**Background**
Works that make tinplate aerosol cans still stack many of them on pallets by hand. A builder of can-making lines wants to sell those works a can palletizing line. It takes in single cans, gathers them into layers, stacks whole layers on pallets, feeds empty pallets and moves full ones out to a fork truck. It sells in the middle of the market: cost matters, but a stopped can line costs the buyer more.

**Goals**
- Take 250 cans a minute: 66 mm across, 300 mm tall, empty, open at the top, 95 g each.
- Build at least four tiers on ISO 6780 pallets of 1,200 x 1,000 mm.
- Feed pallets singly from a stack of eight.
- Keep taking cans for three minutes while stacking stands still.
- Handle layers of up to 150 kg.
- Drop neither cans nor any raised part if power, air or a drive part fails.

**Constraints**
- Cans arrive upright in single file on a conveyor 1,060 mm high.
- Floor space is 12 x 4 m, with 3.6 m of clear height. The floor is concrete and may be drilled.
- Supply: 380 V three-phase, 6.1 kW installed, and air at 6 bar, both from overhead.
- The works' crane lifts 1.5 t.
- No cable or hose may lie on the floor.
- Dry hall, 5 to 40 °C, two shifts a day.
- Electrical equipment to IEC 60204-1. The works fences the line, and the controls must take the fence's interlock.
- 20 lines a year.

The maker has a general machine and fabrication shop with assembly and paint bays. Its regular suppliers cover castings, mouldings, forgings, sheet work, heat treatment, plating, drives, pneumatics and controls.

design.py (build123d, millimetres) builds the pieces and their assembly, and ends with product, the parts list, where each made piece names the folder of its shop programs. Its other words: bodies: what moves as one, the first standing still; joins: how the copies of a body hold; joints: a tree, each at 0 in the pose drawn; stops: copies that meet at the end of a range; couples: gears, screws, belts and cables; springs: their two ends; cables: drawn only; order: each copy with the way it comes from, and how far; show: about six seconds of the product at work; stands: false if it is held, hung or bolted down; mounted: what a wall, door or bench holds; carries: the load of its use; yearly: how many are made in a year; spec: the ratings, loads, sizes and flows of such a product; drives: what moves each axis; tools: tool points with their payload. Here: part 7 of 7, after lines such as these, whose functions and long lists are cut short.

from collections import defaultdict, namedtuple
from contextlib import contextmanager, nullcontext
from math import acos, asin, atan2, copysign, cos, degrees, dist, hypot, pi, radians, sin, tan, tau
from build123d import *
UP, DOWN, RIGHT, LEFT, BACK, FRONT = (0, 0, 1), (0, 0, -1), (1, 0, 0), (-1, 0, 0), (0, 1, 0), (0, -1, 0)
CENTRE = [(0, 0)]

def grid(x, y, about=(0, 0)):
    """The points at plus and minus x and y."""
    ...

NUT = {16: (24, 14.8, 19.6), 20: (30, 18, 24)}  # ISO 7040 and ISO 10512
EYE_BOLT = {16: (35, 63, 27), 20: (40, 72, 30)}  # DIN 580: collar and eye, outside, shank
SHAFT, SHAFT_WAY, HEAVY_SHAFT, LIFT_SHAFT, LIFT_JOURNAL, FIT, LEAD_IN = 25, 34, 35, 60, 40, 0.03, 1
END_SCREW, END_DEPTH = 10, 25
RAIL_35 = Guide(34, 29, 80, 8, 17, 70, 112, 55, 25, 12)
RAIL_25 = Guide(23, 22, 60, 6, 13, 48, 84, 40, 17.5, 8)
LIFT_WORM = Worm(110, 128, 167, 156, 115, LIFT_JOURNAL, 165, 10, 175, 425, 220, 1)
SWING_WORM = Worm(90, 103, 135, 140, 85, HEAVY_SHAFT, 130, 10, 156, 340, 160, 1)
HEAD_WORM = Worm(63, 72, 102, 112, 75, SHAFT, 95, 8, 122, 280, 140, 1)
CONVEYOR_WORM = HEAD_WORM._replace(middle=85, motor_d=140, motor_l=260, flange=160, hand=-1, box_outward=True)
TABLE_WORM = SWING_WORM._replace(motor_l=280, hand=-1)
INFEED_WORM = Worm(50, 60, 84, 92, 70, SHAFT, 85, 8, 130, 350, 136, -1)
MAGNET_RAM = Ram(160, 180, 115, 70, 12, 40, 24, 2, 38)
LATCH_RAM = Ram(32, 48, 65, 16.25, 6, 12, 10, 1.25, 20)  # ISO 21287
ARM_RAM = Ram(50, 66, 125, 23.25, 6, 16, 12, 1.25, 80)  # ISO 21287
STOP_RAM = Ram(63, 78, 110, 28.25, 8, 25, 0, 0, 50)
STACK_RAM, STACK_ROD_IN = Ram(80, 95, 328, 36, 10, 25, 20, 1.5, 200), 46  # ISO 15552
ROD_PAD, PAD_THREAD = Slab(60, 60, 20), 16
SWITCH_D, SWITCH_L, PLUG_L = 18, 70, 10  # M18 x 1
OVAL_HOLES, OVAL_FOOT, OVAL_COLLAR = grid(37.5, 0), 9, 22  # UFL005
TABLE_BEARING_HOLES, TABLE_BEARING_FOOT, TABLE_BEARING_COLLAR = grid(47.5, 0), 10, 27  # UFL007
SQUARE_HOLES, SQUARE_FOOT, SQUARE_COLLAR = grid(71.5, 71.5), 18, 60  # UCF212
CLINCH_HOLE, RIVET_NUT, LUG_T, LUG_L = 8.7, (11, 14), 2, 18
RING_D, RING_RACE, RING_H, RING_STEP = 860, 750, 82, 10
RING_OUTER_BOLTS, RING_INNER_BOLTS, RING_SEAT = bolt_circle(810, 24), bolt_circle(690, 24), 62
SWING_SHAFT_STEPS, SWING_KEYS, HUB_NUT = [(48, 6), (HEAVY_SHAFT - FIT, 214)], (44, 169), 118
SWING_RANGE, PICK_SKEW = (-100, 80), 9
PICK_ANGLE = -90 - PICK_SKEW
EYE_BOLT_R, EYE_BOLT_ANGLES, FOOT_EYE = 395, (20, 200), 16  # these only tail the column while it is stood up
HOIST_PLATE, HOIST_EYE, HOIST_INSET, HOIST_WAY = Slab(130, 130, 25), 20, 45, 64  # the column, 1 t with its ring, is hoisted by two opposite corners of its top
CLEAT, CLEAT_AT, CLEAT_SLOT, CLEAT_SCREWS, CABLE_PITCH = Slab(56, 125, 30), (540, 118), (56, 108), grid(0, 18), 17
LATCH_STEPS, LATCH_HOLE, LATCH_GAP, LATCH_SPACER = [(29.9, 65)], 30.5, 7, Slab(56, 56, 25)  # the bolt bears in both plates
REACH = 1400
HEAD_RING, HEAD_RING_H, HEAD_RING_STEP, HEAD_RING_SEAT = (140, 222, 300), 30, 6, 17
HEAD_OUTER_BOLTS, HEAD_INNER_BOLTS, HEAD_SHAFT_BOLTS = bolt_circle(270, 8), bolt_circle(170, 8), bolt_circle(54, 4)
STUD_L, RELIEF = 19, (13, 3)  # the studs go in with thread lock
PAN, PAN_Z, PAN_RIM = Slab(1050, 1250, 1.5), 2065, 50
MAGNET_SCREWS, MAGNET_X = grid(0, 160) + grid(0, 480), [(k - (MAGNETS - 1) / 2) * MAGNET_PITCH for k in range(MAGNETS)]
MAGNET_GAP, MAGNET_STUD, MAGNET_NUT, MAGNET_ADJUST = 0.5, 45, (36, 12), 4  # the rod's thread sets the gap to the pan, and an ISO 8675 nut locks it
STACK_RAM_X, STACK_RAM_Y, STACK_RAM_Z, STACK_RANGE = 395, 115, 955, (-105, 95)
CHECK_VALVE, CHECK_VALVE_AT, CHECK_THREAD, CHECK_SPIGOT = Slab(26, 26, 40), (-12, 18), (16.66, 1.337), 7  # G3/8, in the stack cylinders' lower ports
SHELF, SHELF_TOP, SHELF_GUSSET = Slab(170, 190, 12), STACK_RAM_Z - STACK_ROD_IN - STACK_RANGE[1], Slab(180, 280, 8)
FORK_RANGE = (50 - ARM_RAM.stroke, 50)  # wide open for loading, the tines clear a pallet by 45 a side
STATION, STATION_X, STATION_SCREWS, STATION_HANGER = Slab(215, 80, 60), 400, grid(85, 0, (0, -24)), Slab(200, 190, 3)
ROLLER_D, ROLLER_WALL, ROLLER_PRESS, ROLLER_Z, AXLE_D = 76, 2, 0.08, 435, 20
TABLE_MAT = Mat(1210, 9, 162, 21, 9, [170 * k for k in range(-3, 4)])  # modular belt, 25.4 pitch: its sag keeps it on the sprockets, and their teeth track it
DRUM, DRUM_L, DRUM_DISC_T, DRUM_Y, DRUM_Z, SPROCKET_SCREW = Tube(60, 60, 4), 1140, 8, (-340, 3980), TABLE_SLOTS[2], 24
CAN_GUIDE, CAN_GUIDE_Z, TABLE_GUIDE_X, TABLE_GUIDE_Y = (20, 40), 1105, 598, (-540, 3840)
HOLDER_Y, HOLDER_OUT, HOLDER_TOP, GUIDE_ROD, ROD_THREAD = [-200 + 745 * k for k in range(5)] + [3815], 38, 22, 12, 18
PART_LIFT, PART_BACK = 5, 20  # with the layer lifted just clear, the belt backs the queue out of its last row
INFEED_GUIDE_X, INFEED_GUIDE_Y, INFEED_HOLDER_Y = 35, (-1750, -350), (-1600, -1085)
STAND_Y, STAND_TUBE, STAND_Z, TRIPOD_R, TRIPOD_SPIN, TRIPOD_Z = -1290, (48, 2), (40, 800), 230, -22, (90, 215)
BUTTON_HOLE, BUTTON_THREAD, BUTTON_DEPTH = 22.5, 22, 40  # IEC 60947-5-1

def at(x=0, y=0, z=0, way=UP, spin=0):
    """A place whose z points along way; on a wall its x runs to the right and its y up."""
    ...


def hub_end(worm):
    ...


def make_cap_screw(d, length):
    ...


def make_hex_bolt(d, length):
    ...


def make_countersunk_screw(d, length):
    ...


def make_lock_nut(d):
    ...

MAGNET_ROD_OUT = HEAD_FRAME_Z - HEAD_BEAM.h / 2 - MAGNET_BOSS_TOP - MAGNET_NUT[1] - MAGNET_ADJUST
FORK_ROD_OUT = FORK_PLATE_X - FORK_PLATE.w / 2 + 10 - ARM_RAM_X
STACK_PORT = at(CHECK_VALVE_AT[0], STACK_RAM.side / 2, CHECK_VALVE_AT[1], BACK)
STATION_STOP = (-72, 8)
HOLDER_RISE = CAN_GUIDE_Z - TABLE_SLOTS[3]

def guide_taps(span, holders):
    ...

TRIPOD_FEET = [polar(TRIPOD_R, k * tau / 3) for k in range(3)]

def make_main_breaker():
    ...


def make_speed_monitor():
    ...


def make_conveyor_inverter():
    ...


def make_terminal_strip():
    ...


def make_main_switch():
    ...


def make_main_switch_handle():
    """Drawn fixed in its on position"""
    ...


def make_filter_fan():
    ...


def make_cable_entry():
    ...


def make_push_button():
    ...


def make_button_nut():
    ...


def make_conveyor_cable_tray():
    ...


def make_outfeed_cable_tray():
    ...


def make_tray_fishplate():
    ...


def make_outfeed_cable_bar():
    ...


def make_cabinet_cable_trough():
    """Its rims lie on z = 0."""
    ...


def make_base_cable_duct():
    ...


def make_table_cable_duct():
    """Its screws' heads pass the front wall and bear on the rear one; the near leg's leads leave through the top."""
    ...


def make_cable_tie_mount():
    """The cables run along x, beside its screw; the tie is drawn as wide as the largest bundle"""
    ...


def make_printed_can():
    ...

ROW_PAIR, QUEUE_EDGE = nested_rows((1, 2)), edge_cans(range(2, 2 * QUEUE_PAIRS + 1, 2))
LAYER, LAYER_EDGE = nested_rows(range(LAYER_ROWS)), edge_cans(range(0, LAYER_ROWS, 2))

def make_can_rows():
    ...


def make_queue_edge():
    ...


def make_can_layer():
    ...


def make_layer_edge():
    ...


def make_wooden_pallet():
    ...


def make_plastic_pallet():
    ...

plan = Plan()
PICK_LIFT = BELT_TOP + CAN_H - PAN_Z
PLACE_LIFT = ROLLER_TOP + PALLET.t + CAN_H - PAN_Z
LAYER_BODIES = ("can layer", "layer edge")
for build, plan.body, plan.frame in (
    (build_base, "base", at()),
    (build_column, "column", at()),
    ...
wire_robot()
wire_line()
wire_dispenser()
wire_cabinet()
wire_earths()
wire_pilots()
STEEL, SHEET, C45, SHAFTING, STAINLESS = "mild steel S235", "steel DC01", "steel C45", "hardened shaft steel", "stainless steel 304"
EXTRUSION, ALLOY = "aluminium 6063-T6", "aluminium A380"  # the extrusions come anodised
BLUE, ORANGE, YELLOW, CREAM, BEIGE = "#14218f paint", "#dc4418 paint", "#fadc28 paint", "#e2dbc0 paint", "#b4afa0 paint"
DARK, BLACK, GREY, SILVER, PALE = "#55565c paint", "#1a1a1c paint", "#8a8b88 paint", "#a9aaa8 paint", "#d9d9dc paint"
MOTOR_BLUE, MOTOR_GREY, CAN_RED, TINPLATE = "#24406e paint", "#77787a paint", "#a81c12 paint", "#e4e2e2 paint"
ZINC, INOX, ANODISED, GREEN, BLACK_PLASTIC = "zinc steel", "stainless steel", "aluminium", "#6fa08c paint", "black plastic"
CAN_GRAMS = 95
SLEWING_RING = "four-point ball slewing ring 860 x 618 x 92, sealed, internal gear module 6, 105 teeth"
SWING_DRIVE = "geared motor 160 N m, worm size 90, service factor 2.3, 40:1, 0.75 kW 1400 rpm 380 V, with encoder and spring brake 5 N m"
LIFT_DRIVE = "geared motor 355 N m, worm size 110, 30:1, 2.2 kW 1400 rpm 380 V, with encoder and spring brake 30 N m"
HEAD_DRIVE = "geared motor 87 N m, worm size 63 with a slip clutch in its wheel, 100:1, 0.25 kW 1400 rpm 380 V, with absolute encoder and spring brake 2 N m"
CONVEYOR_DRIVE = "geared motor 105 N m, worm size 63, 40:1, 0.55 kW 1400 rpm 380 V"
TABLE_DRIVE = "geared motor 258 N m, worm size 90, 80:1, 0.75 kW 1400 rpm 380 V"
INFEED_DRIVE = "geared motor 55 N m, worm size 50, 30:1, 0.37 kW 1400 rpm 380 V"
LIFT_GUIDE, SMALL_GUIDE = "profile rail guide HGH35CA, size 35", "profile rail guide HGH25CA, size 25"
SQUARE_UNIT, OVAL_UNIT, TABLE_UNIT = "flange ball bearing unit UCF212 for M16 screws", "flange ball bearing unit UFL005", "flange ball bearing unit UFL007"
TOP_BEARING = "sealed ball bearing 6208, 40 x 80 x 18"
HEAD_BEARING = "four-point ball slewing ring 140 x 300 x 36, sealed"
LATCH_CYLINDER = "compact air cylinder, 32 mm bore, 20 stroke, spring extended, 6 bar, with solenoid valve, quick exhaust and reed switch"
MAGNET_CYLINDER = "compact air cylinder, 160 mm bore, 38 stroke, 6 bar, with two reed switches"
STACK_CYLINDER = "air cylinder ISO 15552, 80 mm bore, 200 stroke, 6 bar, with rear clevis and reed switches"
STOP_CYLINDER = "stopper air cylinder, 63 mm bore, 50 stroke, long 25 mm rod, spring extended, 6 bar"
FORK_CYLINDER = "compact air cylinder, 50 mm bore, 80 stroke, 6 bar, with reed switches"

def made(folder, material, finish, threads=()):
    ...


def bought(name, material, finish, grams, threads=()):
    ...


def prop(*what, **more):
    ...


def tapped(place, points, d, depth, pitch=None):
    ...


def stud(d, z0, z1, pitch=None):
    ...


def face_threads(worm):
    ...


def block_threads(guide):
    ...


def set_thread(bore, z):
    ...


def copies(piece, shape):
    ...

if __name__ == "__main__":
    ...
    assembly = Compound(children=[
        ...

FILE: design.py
        *copies("Speed monitor", make_speed_monitor()),  # Speed monitor
        *copies("Main breaker", make_main_breaker()),  # Main breaker
        *copies("Conveyor inverter", make_conveyor_inverter()),  # Conveyor inverter
        *copies("Terminal strip", make_terminal_strip()),  # Terminal strip
        *copies("Main switch", make_main_switch()),  # Main switch
        *copies("Main switch handle", make_main_switch_handle()),  # Main switch handle
        *copies("Filter fan", make_filter_fan()),  # Filter fan
        *copies("Cable entry", make_cable_entry()),  # Cable entry
        *copies("Push button", make_push_button()),  # Push button
        *copies("Button nut", make_button_nut()),  # Button nut
        *copies("Conveyor cable tray", make_conveyor_cable_tray()),  # Conveyor cable tray
        *copies("Outfeed cable tray", make_outfeed_cable_tray()),  # Outfeed cable tray
        *copies("Tray fishplate", make_tray_fishplate()),  # Tray fishplate
        *copies("Outfeed cable bar", make_outfeed_cable_bar()),  # Outfeed cable bar
        *copies("Cabinet cable trough", make_cabinet_cable_trough()),  # Cabinet cable trough
        *copies("Base cable duct", make_base_cable_duct()),  # Base cable duct
        *copies("Table cable duct", make_table_cable_duct()),  # Table cable duct
        *copies("Cable tie mount", make_cable_tie_mount()),  # Cable tie mount
        *copies("Printed can", make_printed_can()),  # Printed can
        *copies("Plain can", make_printed_can()),  # Plain can
        *copies("Can rows", make_can_rows()),  # Can rows
        *copies("Printed can rows", make_can_rows()),  # Printed can rows
        *copies("Queue edge", make_queue_edge()),  # Queue edge
        *copies("Can layer", make_can_layer()),  # Can layer
        *copies("Layer edge", make_layer_edge()),  # Layer edge
        *copies("Wooden pallet", make_wooden_pallet()),  # Wooden pallet
        *copies("Plastic pallet", make_plastic_pallet()),  # Plastic pallet
        *copies("Bolt M8x20", make_hex_bolt(8, 20)),  # Bolt M8x20
        *copies("Bolt M20x20", make_hex_bolt(20, 20)),  # Bolt M20x20
        *copies("Bolt M20x120", make_hex_bolt(20, 120)),  # Bolt M20x120
        *copies("Countersunk screw M8x25", make_countersunk_screw(8, 25)),  # Countersunk screw M8x25
        *copies("Countersunk screw M10x25", make_countersunk_screw(10, 25)),  # Countersunk screw M10x25
        *copies("Lock nut M16", make_lock_nut(16)),  # Lock nut M16
        *copies("Lock nut M20", make_lock_nut(20)),  # Lock nut M20
        *copies("Screw M4x8", make_cap_screw(4, 8)),  # Screw M4x8
        *copies("Screw M4x12", make_cap_screw(4, 12)),  # Screw M4x12
        *copies("Screw M6x8", make_cap_screw(6, 8)),  # Screw M6x8
        *copies("Screw M6x10", make_cap_screw(6, 10)),  # Screw M6x10
        *copies("Screw M6x12", make_cap_screw(6, 12)),  # Screw M6x12
        *copies("Screw M6x16", make_cap_screw(6, 16)),  # Screw M6x16
        *copies("Screw M6x18", make_cap_screw(6, 18)),  # Screw M6x18
        *copies("Screw M6x20", make_cap_screw(6, 20)),  # Screw M6x20
        *copies("Screw M6x60", make_cap_screw(6, 60)),  # Screw M6x60
        *copies("Screw M6x100", make_cap_screw(6, 100)),  # Screw M6x100
        *copies("Screw M6x110", make_cap_screw(6, 110)),  # Screw M6x110
        *copies("Screw M6x140", make_cap_screw(6, 140)),  # Screw M6x140
        *copies("Screw M8x12", make_cap_screw(8, 12)),  # Screw M8x12
        *copies("Screw M8x14", make_cap_screw(8, 14)),  # Screw M8x14
        *copies("Screw M8x16", make_cap_screw(8, 16)),  # Screw M8x16
        *copies("Screw M8x20", make_cap_screw(8, 20)),  # Screw M8x20
        *copies("Screw M8x25", make_cap_screw(8, 25)),  # Screw M8x25
        *copies("Screw M8x30", make_cap_screw(8, 30)),  # Screw M8x30
        *copies("Screw M8x50", make_cap_screw(8, 50)),  # Screw M8x50
        *copies("Screw M8x70", make_cap_screw(8, 70)),  # Screw M8x70
        *copies("Screw M10x25", make_cap_screw(10, 25)),  # Screw M10x25
        *copies("Screw M12x30", make_cap_screw(12, 30)),  # Screw M12x30
        *copies("Screw M12x35", make_cap_screw(12, 35)),  # Screw M12x35
        *copies("Screw M16x35", make_cap_screw(16, 35)),  # Screw M16x35
        *copies("Screw M16x50", make_cap_screw(16, 50)),  # Screw M16x50
        *copies("Screw M16x80", make_cap_screw(16, 80)),  # Screw M16x80
        *copies("Screw M16x120", make_cap_screw(16, 120)),  # Screw M16x120
        *copies("Screw M20x45", make_cap_screw(20, 45)),  # Screw M20x45
    ])


def layer(**moves):
    return {f"{body}.{how}": value for body in LAYER_BODIES for how, value in moves.items()}


product = {
    "name": "Single-column can layer palletizing robot with infeed, pallet dispenser and roller conveyor",
    "yearly": 20,
    "pieces": {
        "Shaft end screw, thread lock": {"bought": "ISO4762 M10x25"},
        "Draw screw, thread lock": bought("socket cap screw M10 x 240, 10.9", "bolt steel 23MnB4", "blackened steel", 160, stud(END_SCREW, -195, -240)),
        "Set screw": {"bought": "ISO4026 M6x8"},
        "Clinch nut": {"bought": "CLINCH M6"},
        "Rivet nut": bought("flush blind rivet nut M8", STEEL, ZINC, 5, tapped(at(), CENTRE, 8, RIVET_NUT[1])),
        "Earth lug": bought("crimp ring terminal M6 with its toothed washer", "copper", ZINC, 3),
        "Large earth lug": bought("crimp ring terminal M8 with its toothed washer", "copper", ZINC, 4),
        "Dowel": {"bought": "ISO2338 12x40"},
        "Hammer nut": bought("hammer nut M8 for slot 10", STEEL, ZINC, 6, tapped(at(), CENTRE, 8, 6)),
        "Key": bought("parallel key DIN 6885 A 8x7x40", C45, "steel", 17),
        "Heavy key": bought("parallel key DIN 6885 A 10x8x63", C45, "steel", 38),
        "Lift key": bought("parallel key DIN 6885 A 12x8x70", C45, "steel", 51),
        "Sprocket key": bought("parallel key DIN 6885 A 18x11x70", C45, "steel", 103),
        "End washer": made("end_washer", STEEL, ZINC),
        "Lift washer": made("lift_washer", STEEL, ZINC),
        "Buffer": bought("rubber buffer 40 x 25 with M8 stud", "rubber NR", "black rubber", 55, stud(8, 0, -16)),
        "Torque bush": bought("rubber bush 25 x 14 with a steel core, for torque arms", "rubber NR", "black rubber", 20),
        "Shock absorber": bought("hydraulic buffer, 42 mm body, 50 stroke, 680 J a stroke, with flange", C45, "blackened steel", 1500),
        "Proximity switch": bought("inductive proximity switch M18 x 1, range 12 mm, 24 V PNP, with lock nut and M12 plug", "brass C360", "chrome", 70, stud(SWITCH_D, SWITCH_L, 0, 1)),
        "Row sensor": bought("flush inductive sensor M18 x 1, range 8 mm, 24 V PNP, with lock nut and M12 plug", "brass C360", "chrome", 70, stud(SWITCH_D, SWITCH_L, 0, 1)),
        "Photo eye": bought("retro-reflective photoelectric sensor 24 V PNP on its foot, M12 plug", "ABS", BLACK_PLASTIC, 110),
        "Diffuse eye": bought("diffuse photoelectric sensor with background suppression, 50 to 800 mm, 24 V PNP on its foot, M12 plug", "ABS", BLACK_PLASTIC, 110),
        "Outfeed eye": bought("diffuse photoelectric sensor M18 x 1, range 100 mm, 24 V PNP, with lock nut and M12 plug", "brass C360", "chrome", 70, stud(SWITCH_D, SWITCH_L, 0, 1)),
        "Reflector": bought("prism reflector 40 x 60 on its foot", "ABS", BLACK_PLASTIC, 70),
        "Grommet": bought("rubber cable bush for a 50 mm hole", "rubber EPDM", "black rubber", 18),
        "Cable gland": bought("split cable gland with strain relief jaws, for a 50 mm hole", "rubber EPDM", "black rubber", 40),
        "Large grommet": bought("rubber cable bush for a 135 mm hole", "rubber EPDM", "black rubber", 30),
        "Cable clamp": bought("stacked cable clamp, strain relief for three cables to 16 mm", "PP", BLACK_PLASTIC, 170, tapped(at(way=DOWN), CLEAT_SCREWS, 6, 16)),
        "Levelling foot": bought("levelling foot M16, 80 mm base, with lock nut", STEEL, "blackened steel", 380, stud(PAD_THREAD, 30, 105)),
        "Anchor foot": bought("bolt-down levelling foot M16, 80 mm base, with lock nut and floor anchor", STEEL, "blackened steel", 480, stud(PAD_THREAD, 30, 105)),
        "Base plate": made("base_plate", STEEL, DARK),
        "Swing motor plate": made("swing_motor_plate", STEEL, ZINC),
        "Base edge": made("base_edge", STEEL, DARK),
        "Short base edge": made("short_base_edge", STEEL, DARK),
        "Base beam": made("base_beam", STEEL, DARK),
        "Base post": made("base_post", STEEL, DARK),
        "Anchor pad": made("anchor_pad", STEEL, DARK),
        "Swing stop": made("swing_stop", STEEL, DARK),
        "Stop gusset": made("stop_gusset", STEEL, DARK),
        "Swing switch lug": made("swing_switch_lug", STEEL, DARK),
        "Lift switch lug": made("lift_switch_lug", STEEL, BLUE),
        "Slewing ring outer race": bought(SLEWING_RING, "alloy steel 42CrMo4", ORANGE, 82000),
        "Slewing ring gear race": bought(SLEWING_RING, "alloy steel 42CrMo4", "steel", 80000, tapped(at(z=RING_STEP + RING_H), RING_INNER_BOLTS, 16, 32)),
        "Swing gearmotor": bought(SWING_DRIVE, ALLOY, MOTOR_BLUE, 25000, face_threads(SWING_WORM)),
        "Swing gearmotor hub": bought(SWING_DRIVE, C45, "steel", 1900, tapped(at(z=HUB_NUT, way=DOWN), CENTRE, END_SCREW, hub_end(SWING_WORM) - HUB_NUT)),
        "Swing shaft": made("swing_shaft", C45, "steel"),
        "Drive stub": made("drive_stub", C45, "steel"),
        "Swing pinion": made("swing_pinion", C45, "steel"),
        "Foot flange": made("foot_flange", STEEL, BLUE),
        "Hatch cover": made("hatch_cover", STEEL, BLUE),
        "Eye bolt": bought("lifting eye bolt DIN 580 M16", STEEL, "blackened steel", 280, stud(FOOT_EYE, 0, -EYE_BOLT[FOOT_EYE][2])),
        "Hoist eye bolt": bought("lifting eye bolt DIN 580 M20", STEEL, "blackened steel", 450, stud(HOIST_EYE, 0, -EYE_BOLT[HOIST_EYE][2])),
        "Hoist plate": made("hoist_plate", STEEL, BLUE),
        "Cable duct": made("cable_duct", STEEL, BLUE),
        "Column front": made("column_front", STEEL, BLUE),
        "Column back": made("column_back", STEEL, BLUE),
        "Column cap": made("column_cap", STEEL, BLUE),
        "Foot gusset": made("foot_gusset", STEEL, BLUE),
        "Lift rail pad": made("lift_rail_pad", STEEL, BLUE),
        "Lower rail pad": made("lower_rail_pad", STEEL, BLUE),
        "Latch ladder": made("latch_ladder", STEEL, BLUE),
        "Magnetic tape": bought("self-adhesive magnetic scale tape 10 x 2020", "stainless steel 430", "dark grey paint", 130),
        "Carriage encoder": bought("magnetic linear encoder head, two channels, 24 V, with lead and M8 plug", "zinc", "dark grey paint", 90),
        "Bearing pad": made("bearing_pad", STEEL, BLUE),
        "Torque post": made("torque_post", STEEL, BLUE),
        "Carriage stop post": made("carriage_stop_post", STEEL, BLUE),
        "Weight stop post": made("weight_stop_post", STEEL, BLUE),
        "Lift rail": bought(LIFT_GUIDE, C45, "steel", 17400),
        "Lift block": bought(LIFT_GUIDE, C45, "steel", 1450, block_threads(RAIL_35)),
        "Top idler sprocket": bought("double simplex idler sprocket 16B, 19 teeth, bored for two 6208", C45, "blackened steel", 5000),
        "Top idler bearing outer ring": bought(TOP_BEARING, "bearing steel 100Cr6", "steel", 245),
        "Top idler bearing inner ring": bought(TOP_BEARING, "bearing steel 100Cr6", "steel", 125),
        "Top idler axle": made("top_idler_axle", SHAFTING, "steel"),
        "Top idler sleeve": made("top_idler_sleeve", STEEL, ZINC),
        "Top idler spacer": made("top_idler_spacer", STEEL, ZINC),
        "Foot idler sprocket": bought("double simplex idler sprocket 16B, 19 teeth, bored for two 6205", C45, "blackened steel", 5200),
        "Foot idler bearing outer ring": {"bought": "BEARING 6205"},
        "Foot idler bearing inner ring": {"bought": "BEARING 6205"},
        "Foot idler axle": made("foot_idler_axle", SHAFTING, "steel"),
        "Foot idler sleeve": made("foot_idler_sleeve", STEEL, ZINC),
        "Foot idler spacer": made("foot_idler_spacer", STEEL, ZINC),
        "Chain take-up plate": made("chain_take_up_plate", STEEL, BLUE),
        "Idler guard": made("idler_guard", SHEET, BLUE),
        "Idler guard standoff": made("idler_guard_standoff", STEEL, ZINC),
        "Lift sprocket": bought("double simplex sprocket 16B, 19 teeth, 60 mm keyed bore", C45, "blackened steel", 5200, set_thread(LIFT_SHAFT, 0)),
        "Lift shaft": made("lift_shaft", C45, "steel"),
        "Lift shaft spacer": made("lift_shaft_spacer", STEEL, ZINC),
        "Lift bearing housing": bought(SQUARE_UNIT, "cast iron", MOTOR_BLUE, 3200),
        "Lift bearing ring": bought(SQUARE_UNIT, "bearing steel 100Cr6", "steel", 900, set_thread(LIFT_SHAFT, SQUARE_COLLAR)),
        "Torque arm": made("torque_arm", STEEL, BLUE),
        "Lift gearmotor": bought(LIFT_DRIVE, "cast iron", MOTOR_BLUE, 58000, face_threads(LIFT_WORM)),
        "Lift gearmotor hub": bought(LIFT_DRIVE, C45, "steel", 2300),
        "Lift chain": bought("matched pair of roller chains 16B-1, 282 links with a connecting link, 60 kN each", C45, "blackened steel", 37000),
        "Carriage plate": made("carriage_plate", STEEL, ORANGE),
        "Chain anchor": made("chain_anchor", C45, "blackened steel"),
        "Chain keeper": made("chain_keeper", STEEL, ZINC),
        "Counterweight slab": made("counterweight_slab", STEEL, ORANGE),
        "Arm root plate": made("arm_root_plate", STEEL, ORANGE),
        "Arm web": made("arm_web", STEEL, ORANGE),
        "Arm top": made("arm_top", STEEL, ORANGE),
        "Arm floor": made("arm_floor", STEEL, ORANGE),
        "Head seat": made("head_seat", STEEL, ORANGE),
        "Arm gusset": made("arm_gusset", STEEL, ORANGE),
        "Arm tip bar": made("arm_tip_bar", STEEL, ORANGE),
        "Arm end cover": made("arm_end_cover", STEEL, ORANGE),
        "Fall latch spacer": made("fall_latch_spacer", STEEL, ZINC),
        "Fall latch cylinder": bought(LATCH_CYLINDER, ALLOY, "aluminium", 300),
        "Fall latch piston rod": bought(LATCH_CYLINDER, C45, "chrome", 90, stud(LATCH_RAM.thread, -LATCH_GAP, -LATCH_GAP - 16, LATCH_RAM.pitch)),
        "Fall latch bolt": made("fall_latch_bolt", "alloy steel 42CrMo4", "steel"),
        "Head gearmotor": bought(HEAD_DRIVE, ALLOY, MOTOR_BLUE, 13000, face_threads(HEAD_WORM)),
        "Head gearmotor hub": bought(HEAD_DRIVE, C45, "steel", 1100),
        "Head torque arm": made("head_torque_arm", STEEL, ZINC),
        "Head shaft": made("head_shaft", C45, "steel"),
        "Head bearing outer race": bought(HEAD_BEARING, "bearing steel 100Cr6", "blackened steel", 7000),
        "Head bearing inner race": bought(HEAD_BEARING, "bearing steel 100Cr6", "blackened steel", 5000, tapped(at(z=HEAD_RING_STEP + HEAD_RING_H), HEAD_INNER_BOLTS, 12, 22)),
        "Hanger plate": made("hanger_plate", STEEL, GREY),
        "Guide bush": made("guide_bush", "phosphor bronze", "bronze"),
        "Float rod": made("float_rod", C45, "steel", stud(PAD_THREAD, STUD_L - RELIEF[1], 0)),
        "Tie rod": made("tie_rod", "stainless steel 303", INOX, stud(PAD_THREAD, STUD_L - RELIEF[1], 0)),
        "Float spring": made("float_spring", "spring steel", "blackened steel"),
        "Rod pad": made("rod_pad", STEEL, GREY, tapped(at(z=ROD_PAD.t), CENTRE, PAD_THREAD, ROD_PAD.t)),
        "Portal foot pad": made("rod_pad", STEEL, BLUE),
        "Cabinet foot pad": made("rod_pad", STEEL, CREAM),
        "Outfeed foot pad": made("rod_pad", STEEL, YELLOW),
        "Head beam": made("head_beam", STEEL, GREY),
        "Head beam cap": made("head_beam_cap", STEEL, PALE),
        "Switch target": made("switch_target", STEEL, GREY),
        "Head cross beam": made("head_cross_beam", STEEL, GREY),
        "Long outrigger": made("long_outrigger", STEEL, GREY),
        "Short outrigger": made("short_outrigger", STEEL, GREY),
        "Skirt tab": made("skirt_tab", STEEL, PALE),
        "Cylinder plate": made("cylinder_plate", STEEL, GREY),
        "Magnet cylinder": bought(MAGNET_CYLINDER, ALLOY, "aluminium", 8500, tapped(at(way=DOWN), grid(MAGNET_RAM.holes, MAGNET_RAM.holes), 12, 22)),

        "Magnet piston rod": bought(MAGNET_CYLINDER, C45, "chrome", 2400, stud(MAGNET_RAM.thread, -MAGNET_ROD_OUT, -MAGNET_ROD_OUT - MAGNET_STUD, MAGNET_RAM.pitch)),
        "Magnet rod nut": bought("thin lock nut ISO 8675, fine thread M24 x 2", STEEL, ZINC, 60, tapped(at(z=MAGNET_NUT[1]), CENTRE, MAGNET_RAM.thread, MAGNET_NUT[1], MAGNET_RAM.pitch)),
        "Magnet plate": made("magnet_plate", STEEL, BLUE),
        "Magnet rib": made("magnet_rib", STEEL, BLUE),
        "Magnet boss": made("magnet_boss", STEEL, BLUE),
        "Magnet rail": bought("ferrite magnet rail 44 x 25 x 1180 in a stainless case, tapped in its back", STAINLESS, INOX, 6200, tapped(at(way=DOWN), MAGNET_SCREWS, 6, 12)),
        "Stripper pan": made("stripper_pan", STAINLESS, INOX),
        "Pan rib": made("pan_rib", STAINLESS, INOX),
        "Pan tie rib": made("pan_tie_rib", STAINLESS, INOX),
        "Skirt front": made("skirt_front", SHEET, YELLOW),
        "Skirt ledge": made("skirt_ledge", STEEL, YELLOW),
        "Skirt side": made("skirt_side", SHEET, YELLOW),
        "Head valve": bought("5/2 bistable solenoid valve G1/4, 24 V 3 W", ALLOY, "dark grey paint", 450),
        "Head junction box": bought("junction box 200 x 180 x 120 with 24 V terminals", "PC", "#dcdce0 plastic", 1100),
        "Left portal post": made("left_portal_post", STEEL, BLUE),
        "Right portal post": made("right_portal_post", STEEL, BLUE),
        "Portal beam": made("portal_beam", STEEL, BLUE),
        "Portal sill": made("portal_sill", STEEL, BLUE),
        "Portal runner": made("portal_runner", STEEL, BLUE),
        "Runner tie": made("runner_tie", STEEL, BLUE),
        "Runner cap": made("runner_cap", STEEL, BLUE),
        "Clevis lug": made("clevis_lug", STEEL, BLUE),
        "Stack rail pad": made("stack_rail_pad", STEEL, BLUE),
        "Stack rail": bought(SMALL_GUIDE, C45, "steel", 1860),
        "Fork rail": bought(SMALL_GUIDE, C45, "steel", 510),
        "Dispenser block": bought(SMALL_GUIDE, C45, "steel", 510, block_threads(RAIL_25)),
        "Lifter plate": made("lifter_plate", STEEL, ORANGE),
        "Lifter beam": made("lifter_beam", STEEL, ORANGE),
        "Lifter end": made("lifter_end", STEEL, ORANGE),
        "Lifter shelf": made("lifter_shelf", STEEL, ORANGE),
        "Shelf gusset": made("shelf_gusset", STEEL, ORANGE),
        "Fork rail pad": made("fork_rail_pad", STEEL, ORANGE),
        "Cylinder lug": made("cylinder_lug", STEEL, ORANGE),
        "Fence top rail": made("fence_top_rail", STEEL, ORANGE),
        "Fence rail": made("fence_rail", STEEL, ORANGE),
        "Back fence post": made("back_fence_post", STEEL, ORANGE),
        "Back fence stud": made("back_fence_stud", STEEL, ORANGE),
        "Side fence post": made("side_fence_post", STEEL, ORANGE),
        "Fork plate": made("fork_plate", STEEL, ORANGE),
        "Fork arm": made("fork_arm", STEEL, ORANGE),
        "Fork cap": made("fork_cap", STEEL, ORANGE),
        "Fork tine": made("fork_tine", STEEL, ORANGE),
        "Fork lug": made("fork_lug", STEEL, ORANGE),
        "Fork cylinder": bought(FORK_CYLINDER, ALLOY, "aluminium", 650),
        "Fork piston rod": bought(FORK_CYLINDER, C45, "chrome", 260, stud(ARM_RAM.thread, -FORK_ROD_OUT, -FORK_ROD_OUT - 16, ARM_RAM.pitch)),
        "Stack cylinder": bought(STACK_CYLINDER, ALLOY, "aluminium", 4300, tapped(STACK_PORT, CENTRE, CHECK_THREAD[0], CHECK_SPIGOT, CHECK_THREAD[1])),
        "Stack piston rod": bought(STACK_CYLINDER, C45, "chrome", 1500, stud(STACK_RAM.thread, SHELF_TOP - STACK_RAM_Z, SHELF_TOP - STACK_RAM_Z - 40, STACK_RAM.pitch)),
        "Check valve": bought("pilot check valve G3/8 with exhaust throttle and hand vent, for 8 mm hose", ALLOY, "aluminium", 90, stud(CHECK_THREAD[0], 0, -CHECK_SPIGOT, CHECK_THREAD[1])),
        "Sensor post": made("sensor_post", EXTRUSION, ANODISED),
        "Valve cover": made("valve_cover", SHEET, BEIGE),
        "Cover tab": made("cover_tab", STEEL, PALE),
        "Valve island": bought("valve island 24 V 9 W, two 5/3 solenoid valves with vented centre, a spring-return 3/2 valve, throttles, eight inputs", ALLOY, "aluminium", 1300),
        "Air regulator": bought("filter regulator G1/2 with gauge", ALLOY, "aluminium", 800),
        "Shut-off valve": bought("padlockable 3/2 shut-off and venting valve G1/2", ALLOY, "dark grey paint", 450),
        "Dump valve": bought("safety exhaust and soft-start solenoid valve G1/2, 24 V 3 W", ALLOY, "aluminium", 650),
        "Remote IO box": bought("remote I/O box 24 V, 16 inputs and 8 outputs on M12 sockets", "ABS", "#c9c5b4 plastic", 1200),
        "Station hanger": made("station_hanger", SHEET, PALE),
        "Button station": bought("control station with four push buttons 24 V and an M22 socket", "ABS", "#ecd670 plastic", 520, tapped(at(z=STATION.t), [STATION_STOP], BUTTON_THREAD, BUTTON_DEPTH + 5)),
        "Stop button": bought("emergency stop button 22 mm, two NC contacts", "PC", "#c0281e plastic", 60, stud(BUTTON_THREAD, 0, -BUTTON_DEPTH)),
        "Corner bracket": bought("die-cast corner bracket 80 x 80 for slot 10", ALLOY, "aluminium", 140),
        "Conveyor bearer": made("conveyor_bearer", EXTRUSION, ANODISED),
        "Conveyor leg": made("conveyor_leg", EXTRUSION, ANODISED),
        "Conveyor tie": made("conveyor_tie", EXTRUSION, ANODISED),
        "Roller channel": made("roller_channel", STEEL, SILVER),
        "Outfeed channel": made("roller_channel", STEEL, YELLOW),
        "Sprocket cover": made("sprocket_cover", STEEL, SILVER),
        "Roller tube": made("roller_tube", STEEL, "chrome"),
        "Drive roller tube": made("drive_roller_tube", STEEL, "chrome"),
        "Roller axle": made("roller_axle", SHAFTING, "steel"),
        "Roller bearing cap": bought("conveyor roller end cap with sealed 6004 ball bearing, for 76 mm tube", STEEL, ZINC, 170),
        "Roller sprocket head": bought("conveyor roller head with two 08B sprockets of 15 teeth and sealed 6004 ball bearing", STEEL, ZINC, 620),
        "Drive roller head": bought("conveyor roller head with three 08B sprockets of 15 teeth and sealed 6004 ball bearings", STEEL, ZINC, 1250),
        "Roller chain": bought("roller chain 08B-1, 40 links", C45, "blackened steel", 350),
        "Drive chain": bought("roller chain 08B-1, 56 links", C45, "blackened steel", 490),
        "Drive sprocket": bought("sprocket 08B-1, 15 teeth, 25 mm keyed bore", C45, "blackened steel", 480),
        "Conveyor gearmotor": bought(CONVEYOR_DRIVE, ALLOY, MOTOR_GREY, 13000, face_threads(CONVEYOR_WORM)),
        "Table gearmotor": bought(TABLE_DRIVE, ALLOY, MOTOR_GREY, 21500, face_threads(TABLE_WORM)),
        "Conveyor gearmotor hub": bought(CONVEYOR_DRIVE, C45, "steel", 1150),
        "Table gearmotor hub": bought(TABLE_DRIVE, C45, "steel", 1650),
        "Motor bracket": made("motor_bracket", STEEL, DARK),
        "Chain guard": made("chain_guard", SHEET, DARK),
        "Chain guard standoff": made("chain_guard_standoff", STEEL, ZINC),
        "Pallet stop plate": made("pallet_stop_plate", STEEL, DARK),
        "Pallet stop cylinder": bought(STOP_CYLINDER, ALLOY, "aluminium", 1100, tapped(at(way=DOWN), grid(STOP_RAM.holes, STOP_RAM.holes), 8, 22)),
        "Pallet stop piston rod": bought(STOP_CYLINDER, C45, "chrome", 850),
        "Near guide stay": made("near_guide_stay", STEEL, BLACK),
        "Far guide stay": made("far_guide_stay", STEEL, BLACK),
        "Near pallet guide": made("near_pallet_guide", STEEL, ORANGE),
        "Far pallet guide": made("far_pallet_guide", STEEL, ORANGE),
        "Sensor pole": made("sensor_pole", "aluminium 6061-T6", BLACK),
        "Pole stud": {"bought": "ROD M8x25"},
        "Outfeed side": made("outfeed_side", STEEL, YELLOW),
        "Outfeed stop post": made("outfeed_stop_post", STEEL, YELLOW),
        "Outfeed stop bar": made("outfeed_stop_bar", STEEL, YELLOW),
        "Outfeed leg": made("outfeed_leg", STEEL, YELLOW),
        "Outfeed tie": made("outfeed_tie", STEEL, YELLOW),
        "Table side": made("table_side", EXTRUSION, ANODISED),
        "Table drive side": made("table_drive_side", EXTRUSION, ANODISED),
        "Profile end cap": bought("push-in end cap 80 x 160", "PA6", BLACK_PLASTIC, 70),
        "Table leg": made("table_leg", EXTRUSION, ANODISED),
        "Table tie": made("table_tie", EXTRUSION, ANODISED),
        "Table deck": made("table_deck", STAINLESS, INOX),
        "Deck rib": made("deck_rib", STAINLESS, INOX),
        "Drum shell": made("drum_shell", STEEL, GREY),
        "Drum disc": made("drum_disc", STEEL, GREY),
        "Table sprocket": bought("modular belt sprocket, 25.4 mm pitch, 21 teeth, 60 mm square bore", "PA6", "white plastic", 450, set_thread(DRUM.h, SPROCKET_SCREW)),
        "Tail drum shaft": made("tail_drum_shaft", "structural steel S355", GREY),
        "Drive drum shaft": made("drive_drum_shaft", "structural steel S355", GREY),
        "Table bearing housing": bought(TABLE_UNIT, "zinc", "aluminium", 260),
        "Table bearing ring": bought(TABLE_UNIT, "bearing steel 100Cr6", "steel", 170, set_thread(HEAVY_SHAFT, TABLE_BEARING_COLLAR)),
        "Flange bearing housing": bought(OVAL_UNIT, "zinc", "aluminium", 150),
        "Flange bearing ring": bought(OVAL_UNIT, "bearing steel 100Cr6", "steel", 90, set_thread(SHAFT, OVAL_COLLAR)),
        "Drum spacer": made("drum_spacer", STEEL, ZINC),
        "Table torque arm": made("table_torque_arm", STEEL, ZINC),
        "Return bar": made("return_bar", STAINLESS, INOX),
        "Table belt": bought("flat-top modular belt 1210 wide, 25.4 mm pitch, low-friction acetal, closed by a hinge rod", "acetal (POM)", "#8a7058 plastic", 70000),
        "Guide holder": bought("guide rail bracket for 12 mm rods", "PA6-GF30", BLACK_PLASTIC, 130, tapped(at(0, HOLDER_RISE + HOLDER_TOP, HOLDER_OUT, BACK), CENTRE, 8, HOLDER_TOP - GUIDE_ROD / 2)),
        "Clamp knob": bought("star knob with M8 x 20 screw", "PA6", BLACK_PLASTIC, 25, stud(8, 0, -20)),
        "Table guide rod": made("table_guide_rod", "stainless steel 303", INOX, stud(GUIDE_ROD, ROD_THREAD, 0)),
        "Infeed guide rod": made("infeed_guide_rod", "stainless steel 303", INOX, stud(GUIDE_ROD, ROD_THREAD, 0)),
        "Table guide": made("table_guide", "aluminium 6061-T6", GREEN, tapped(*guide_taps(TABLE_GUIDE_Y, HOLDER_Y))),
        "Infeed guide": made("infeed_guide", "aluminium 6061-T6", GREEN, tapped(*guide_taps(INFEED_GUIDE_Y, INFEED_HOLDER_Y))),
        "End stop bar": made("end_stop_bar", STAINLESS, INOX),
        "Bridge post": made("bridge_post", EXTRUSION, ANODISED),
        "Bridge beam": made("bridge_beam", EXTRUSION, ANODISED),
        "Infeed drive side": made("infeed_drive_side", STAINLESS, INOX),
        "Infeed bearing side": made("infeed_bearing_side", STAINLESS, INOX),
        "Dead plate": made("dead_plate", "acetal (POM)", "white plastic"),
        "Infeed tail guard": made("infeed_tail_guard", STAINLESS, INOX),
        "Infeed tongue": made("infeed_tongue", STAINLESS, INOX),
        "Infeed bed": made("infeed_bed", "HDPE", "white plastic"),
        "Infeed drive wheel": bought("flat-top chain sprocket, 12.7 mm pitch, 36 teeth, 25 mm keyed bore", "PA6-GF30", "white plastic", 900),
        "Infeed tail wheel": made("infeed_tail_wheel", "acetal (POM)", "white plastic"),
        "Infeed shaft": made("infeed_shaft", SHAFTING, "steel"),
        "Infeed spacer": made("infeed_spacer", STEEL, ZINC),
        "Infeed axle": made("infeed_axle", SHAFTING, "steel"),
        "Snub bar": made("snub_bar", SHAFTING, "steel"),
        "Infeed belt": bought("flat-top conveyor chain 82.5 wide, 12.7 mm pitch, low-friction acetal, closed by a hinge pin", "acetal (POM)", "#b89484 plastic", 1500),
        "Infeed gearmotor": bought(INFEED_DRIVE, ALLOY, MOTOR_GREY, 9500, face_threads(INFEED_WORM)),
        "Infeed gearmotor hub": bought(INFEED_DRIVE, C45, "steel", 950),
        "Tripod": bought("conveyor tripod base for 48 mm tube", "PA6-GF30", BLACK_PLASTIC, 1300, tapped(at(z=TRIPOD_Z[0] - 10, way=DOWN), TRIPOD_FEET, PAD_THREAD, 40) + set_thread(STAND_TUBE[0], TRIPOD_Z[1] - 10)),
        "Stand tube": made("stand_tube", STAINLESS, INOX),
        "Stand head": bought("conveyor support head for 48 mm tube", "PA6-GF30", BLACK_PLASTIC, 700, set_thread(STAND_TUBE[0], -40)),
        "Cabinet shell": made("cabinet_shell", SHEET, CREAM),
        "Cabinet floor": made("cabinet_floor", STEEL, CREAM),
        "Cabinet roof": made("cabinet_roof", SHEET, CREAM),
        "Cabinet cover": made("cabinet_cover", SHEET, CREAM),
        "Panel stud": made("panel_stud", STEEL, CREAM),
        "Mounting panel": made("mounting_panel", "galvanised steel DX51D", ZINC),
        "DIN rail": bought("top-hat rail EN 60715 35 x 7.5, 380 long", STEEL, ZINC, 125),
        "Lift inverter": bought("frequency drive 380 V 2.2 kW 5.5 A with encoder input, brake relay and safe torque off", "PC-ABS V0", "dark grey plastic", 1500),
        "Axis inverter": bought("frequency drive 380 V 0.75 kW 2.5 A with encoder input, brake relay and safe torque off", "PC-ABS V0", "dark grey plastic", 1100),
        "Braking resistor": bought("braking resistor 200 ohm, for 400 W of braking, in a vented guard, with thermal switch", ALLOY, "aluminium", 1500),
        "PLC": bought("programmable controller 24 V, 32 inputs, 16 outputs, fieldbus, rail clip", "PC-ABS V0", "dark grey plastic", 650),
        "Power supply": bought("power supply 380 V to 24 V 5 A, fused, rail clip", ALLOY, "aluminium", 650),
        "Safety relay": bought("two-channel safety relay 24 V with instant and delayed contacts, rail clip", "PA6 V0", "yellow plastic", 200),
        "Speed monitor": bought("safe speed and standstill monitor 24 V for two encoders, rail clip", "PA6 V0", "yellow plastic", 200),
        "Main breaker": bought("three-pole isolating circuit breaker 400 V 20 A, rail clip", "PA6 V0", "white plastic", 350),
        "Conveyor inverter": bought("slim frequency drive 380 V 0.75 kW 2.4 A, reversing, fused, with safe torque off, rail clip", "PC-ABS V0", "dark grey plastic", 700),
        "Terminal strip": bought("two-tier terminal blocks 4 mm2, 48 ways with earth terminals, rail clip", "PA6 V0", "grey plastic", 260),
        "Main switch": bought("three-pole main switch 400 V 25 A, for one 22 mm hole", "PA6 V0", "grey plastic", 150, tapped(at(), CENTRE, BUTTON_THREAD, 20)),
        "Main switch handle": bought("padlockable rotary handle 22 mm", "PA6", BLACK_PLASTIC, 50, stud(BUTTON_THREAD, 0, -18)),
        "Filter fan": bought("filter fan 24 V 6 W, 65 m3/h, for a 125 mm cut-out", "PC-ABS V0", "grey plastic", 420),
        "Cable entry": bought("cable entry grommet with strain relief jaws, for an 80 x 290 opening", "rubber EPDM", "black rubber", 160),
        "Push button": bought("push button 22 mm 24 V", "PC", BLACK_PLASTIC, 40, stud(BUTTON_THREAD, 0, -BUTTON_DEPTH)),
        "Button nut": bought("lock nut M22 x 1 for push buttons", "PA6", BLACK_PLASTIC, 2, tapped(at(z=6), CENTRE, BUTTON_THREAD, 6)),
        "Conveyor cable tray": made("conveyor_cable_tray", "galvanised steel DX51D", ZINC),
        "Outfeed cable tray": made("outfeed_cable_tray", "galvanised steel DX51D", ZINC),
        "Tray fishplate": made("tray_fishplate", STEEL, ZINC),
        "Outfeed cable bar": made("outfeed_cable_bar", STEEL, YELLOW),
        "Cabinet cable trough": made("cabinet_cable_trough", SHEET, CREAM),
        "Base cable duct": made("base_cable_duct", STEEL, DARK),
        "Table cable duct": made("table_cable_duct", STEEL, SILVER),
        "Cable tie mount": bought("heavy-duty cable tie mount for an M8 screw, with its tie, for bundles to 32 mm", "PA6", BLACK_PLASTIC, 6),
        "Printed can": prop("tinplate can body 66 x 300, printed", SHEET, CAN_RED, CAN_GRAMS, inside=TINPLATE),
        "Plain can": prop("tinplate can body 66 x 300", SHEET, TINPLATE, CAN_GRAMS),
        "Can rows": prop("two nested rows of tinplate cans", SHEET, TINPLATE, len(ROW_PAIR) * CAN_GRAMS),
        "Printed can rows": prop("two nested rows of printed cans", SHEET, CAN_RED, len(ROW_PAIR) * CAN_GRAMS, inside=TINPLATE),
        "Queue edge": prop("printed cans at the edge of the table", SHEET, CAN_RED, len(QUEUE_EDGE) * CAN_GRAMS, inside=TINPLATE),
        "Can layer": prop("layer of tinplate cans", SHEET, TINPLATE, len(LAYER) * CAN_GRAMS),
        "Layer edge": prop("printed cans at the edge of the layer", SHEET, CAN_RED, len(LAYER_EDGE) * CAN_GRAMS, inside=TINPLATE),
        "Wooden pallet": prop("wooden pallet ISO 6780 1200 x 1000", "pine", "pine", 21000),
        "Plastic pallet": prop("plastic pallet ISO 6780 1200 x 1000", "HDPE", "#1c7fdc plastic", 14000),
        "Bolt M8x20": {"bought": "ISO4017 M8x20"},
        "Bolt M20x20": {"bought": "ISO4017 M20x20"},
        "Bolt M20x120": {"bought": "ISO4017 M20x120"},
        "Countersunk screw M8x25": {"bought": "ISO10642 M8x25"},
        "Countersunk screw M10x25": {"bought": "ISO10642 M10x25"},
        "Lock nut M16": {"bought": "ISO7040 M16"},
        "Lock nut M20": bought("prevailing torque nut ISO 10512, fine thread M20 x 1.5", STEEL, ZINC, 65, tapped(at(z=NUT[20][2]), CENTRE, 20, NUT[20][2], STACK_RAM.pitch)),
        "Screw M4x8": {"bought": "ISO4762 M4x8"},
        "Screw M4x12": {"bought": "ISO4762 M4x12"},
        "Screw M6x8": {"bought": "ISO4762 M6x8"},
        "Screw M6x10": {"bought": "ISO4762 M6x10"},
        "Screw M6x12": {"bought": "ISO4762 M6x12"},
        "Screw M6x16": {"bought": "ISO4762 M6x16"},
        "Screw M6x18": {"bought": "ISO4762 M6x18"},
        "Screw M6x20": {"bought": "ISO4762 M6x20"},
        "Screw M6x60": {"bought": "ISO4762 M6x60"},
        "Screw M6x100": {"bought": "ISO4762 M6x100"},
        "Screw M6x110": {"bought": "ISO4762 M6x110"},
        "Screw M6x140": {"bought": "ISO4762 M6x140"},
        "Screw M8x12": {"bought": "ISO4762 M8x12"},
        "Screw M8x14": {"bought": "ISO4762 M8x14"},
        "Screw M8x16": {"bought": "ISO4762 M8x16"},
        "Screw M8x20": {"bought": "ISO4762 M8x20"},
        "Screw M8x25": {"bought": "ISO4762 M8x25"},
        "Screw M8x30": {"bought": "ISO4762 M8x30"},
        "Screw M8x50": {"bought": "ISO4762 M8x50"},
        "Screw M8x70": {"bought": "ISO4762 M8x70"},
        "Screw M10x25": {"bought": "ISO4762 M10x25"},
        "Screw M12x30": {"bought": "ISO4762 M12x30"},
        "Screw M12x35": {"bought": "ISO4762 M12x35"},
        "Screw M16x35": {"bought": "ISO4762 M16x35"},
        "Screw M16x50": {"bought": "ISO4762 M16x50"},
        "Screw M16x80": {"bought": "ISO4762 M16x80"},
        "Screw M16x120": {"bought": "ISO4762 M16x120"},
        "Screw M20x45": {"bought": "ISO4762 M20x45"},
    },
    "bodies": plan.bodies,
    "joins": plan.joins,
    "joints": plan.joints,
    "stops": plan.stops,
    "couples": plan.couples,
    "springs": plan.springs,
    "drives": plan.drives,
    "tools": [{"on": "Stripper pan-1", "at": [REACH, 0, PAN_Z], "payload_kg": 150}],
    # Supply rails
    #   380 V three-phase and earth, 16 A: works mains, cable 26 (5 x 4 mm2), to the main switch; 89 to the 20 A breaker, and on to the inverters and power supply.
    #   24 V DC, 5 A (3.4 A drawn): power supply to safety relay, speed monitor, PLC, terminal strip, remote IO box, valves, sensors and, by 90, the fan.
    #   Air, 6 bar: hose 45 to the lockable shut-off valve, 46 to the regulator, 47 to the dump valve (lead 49); from there 10 to the head valve, with branch 9 to the fall latch,
    #   and 48 to the valve island. Branches 101 and 102 pilot the stack cylinders' check valves from the hoses of their upper ports.
    #   Earth: each motor by its cable; base, column, arm, table, conveyor, outfeed, cabinet and its cover by 93 to 100. Head and dispenser carry 24 V only.
    # Motors, brakes and encoders
    #   Swing, 2.0 A: first axis inverter (2.5 A); motor and brake on cable 1 (7 x 1 mm2), encoder on 2.
    #   Lift, 5.1 A: lift inverter (5.5 A); motor and brake on cable 3 (7 x 2.5 mm2), encoder on 4, braking resistor and its thermal switch on 92.
    #   Head turn, 0.8 A: second axis inverter; motor and brake on cable 5 (7 x 1.5 mm2, trailing grade), encoder and home switch (17) on 6.
    #   Each brake is released by its inverter's brake relay.
    #   Roller zones 1 to 3, 1.5 A each, table, 2.0 A, and infeed, 1.1 A: one inverter each, whose ramps keep the cans standing; cables 27 to 31 (4 x 1.5 mm2).
    # PLC inputs and outputs, by way of the terminal strip
    #   Lift end zones and home: 19 to 21. Swing stations: 22, 23; overtravel: 24, 25. Row sensors: 32 to 35. Pallet and stack eyes: 36 to 40. Fall latch valve and switch: 8.
    #   Cable 7 (12 x 0.75 mm2) to the head's junction box: magnet valve 13, its reed switches 14, head contact 15, 16.
    #   Cable 41 (fieldbus, 24 V and switched 24 V) to the remote IO box: magazine eye 43; valve island 44, with the cylinders' reed switches 55 and 60.
    # Stop buttons: the station's (cable 42), the cabinet's and the works' fence (91) open the safety relay. Its instant contacts have all inverters ramp down and drop the valve island;
    #   1.5 s later its delayed contacts take off the torque, set the brakes, drop the fall latch and dump the air. The magnet valve is bistable and keeps the layer held.
    #   The speed monitor reads the carriage itself (18), and drops the latch at once over 0.5 m/s, or when carriage and lift motor differ by 10 mm.
    #   The line must stand inside that fence, which is not a part of it. Tier sheets, where a load takes them, are laid by hand through its light curtain.
    # Ways: nothing lies on the floor. A trough under the cabinet leads to the tray under the rollers, with signals along its far wall and power along its near wall.
    #   Closed steel ducts branch off to the column's base and to the table; from there on, cables are tied to the frames.
    "cables": plan.cables,
    "order": plan.order,
    "show": [
        {"move": {"swing": PICK_ANGLE, "head turn": PICK_SKEW, "magnet": MAGNET_RAM.stroke, "near fork": FORK_RANGE[1], "far fork": FORK_RANGE[1], "infeed": 720, "table belt": 300}, "seconds": 1.6},
        {"move": {"lift": PICK_LIFT, "stack lift": STACK_RANGE[1]}, "seconds": 1},
        {"move": {"magnet": 0}, "seconds": 0.4},
        {"move": {"lift": PICK_LIFT + PART_LIFT, **layer(slide=PART_LIFT)}, "seconds": 0.2},
        {"move": {"table belt": 300 - degrees(PART_BACK / (TABLE_MAT.wheel / 2))}, "seconds": 0.3},
        {"move": {"lift": 0, **layer(slide=-PICK_LIFT), "zone 1": degrees(300 / (ROLLER_D / 2)), "next pallet": 300, "waiting pallet": 300}, "seconds": 1},
        {"move": {"swing": 0, "head turn": 0, **layer(turn=90)}, "seconds": 1.6},
        {"move": {"lift": PLACE_LIFT, **layer(slide=PLACE_LIFT - PICK_LIFT), "stack lift": 0}, "seconds": 1.4},
        {"move": {"magnet": MAGNET_RAM.stroke, "near fork": 0, "far fork": 0}, "seconds": 0.4},
        {"move": {"lift": 0, "pallet stop": STOP_RAM.stroke}, "seconds": 1.2},
    ],
    "carries": [{"on": ["Magnet plate-1"], "newtons": 1470}],
    "stands": False,
    "mounted": plan.mounted,
    "spec": {"grams": 3800000, "volts": 380, "watts": 6100},
}
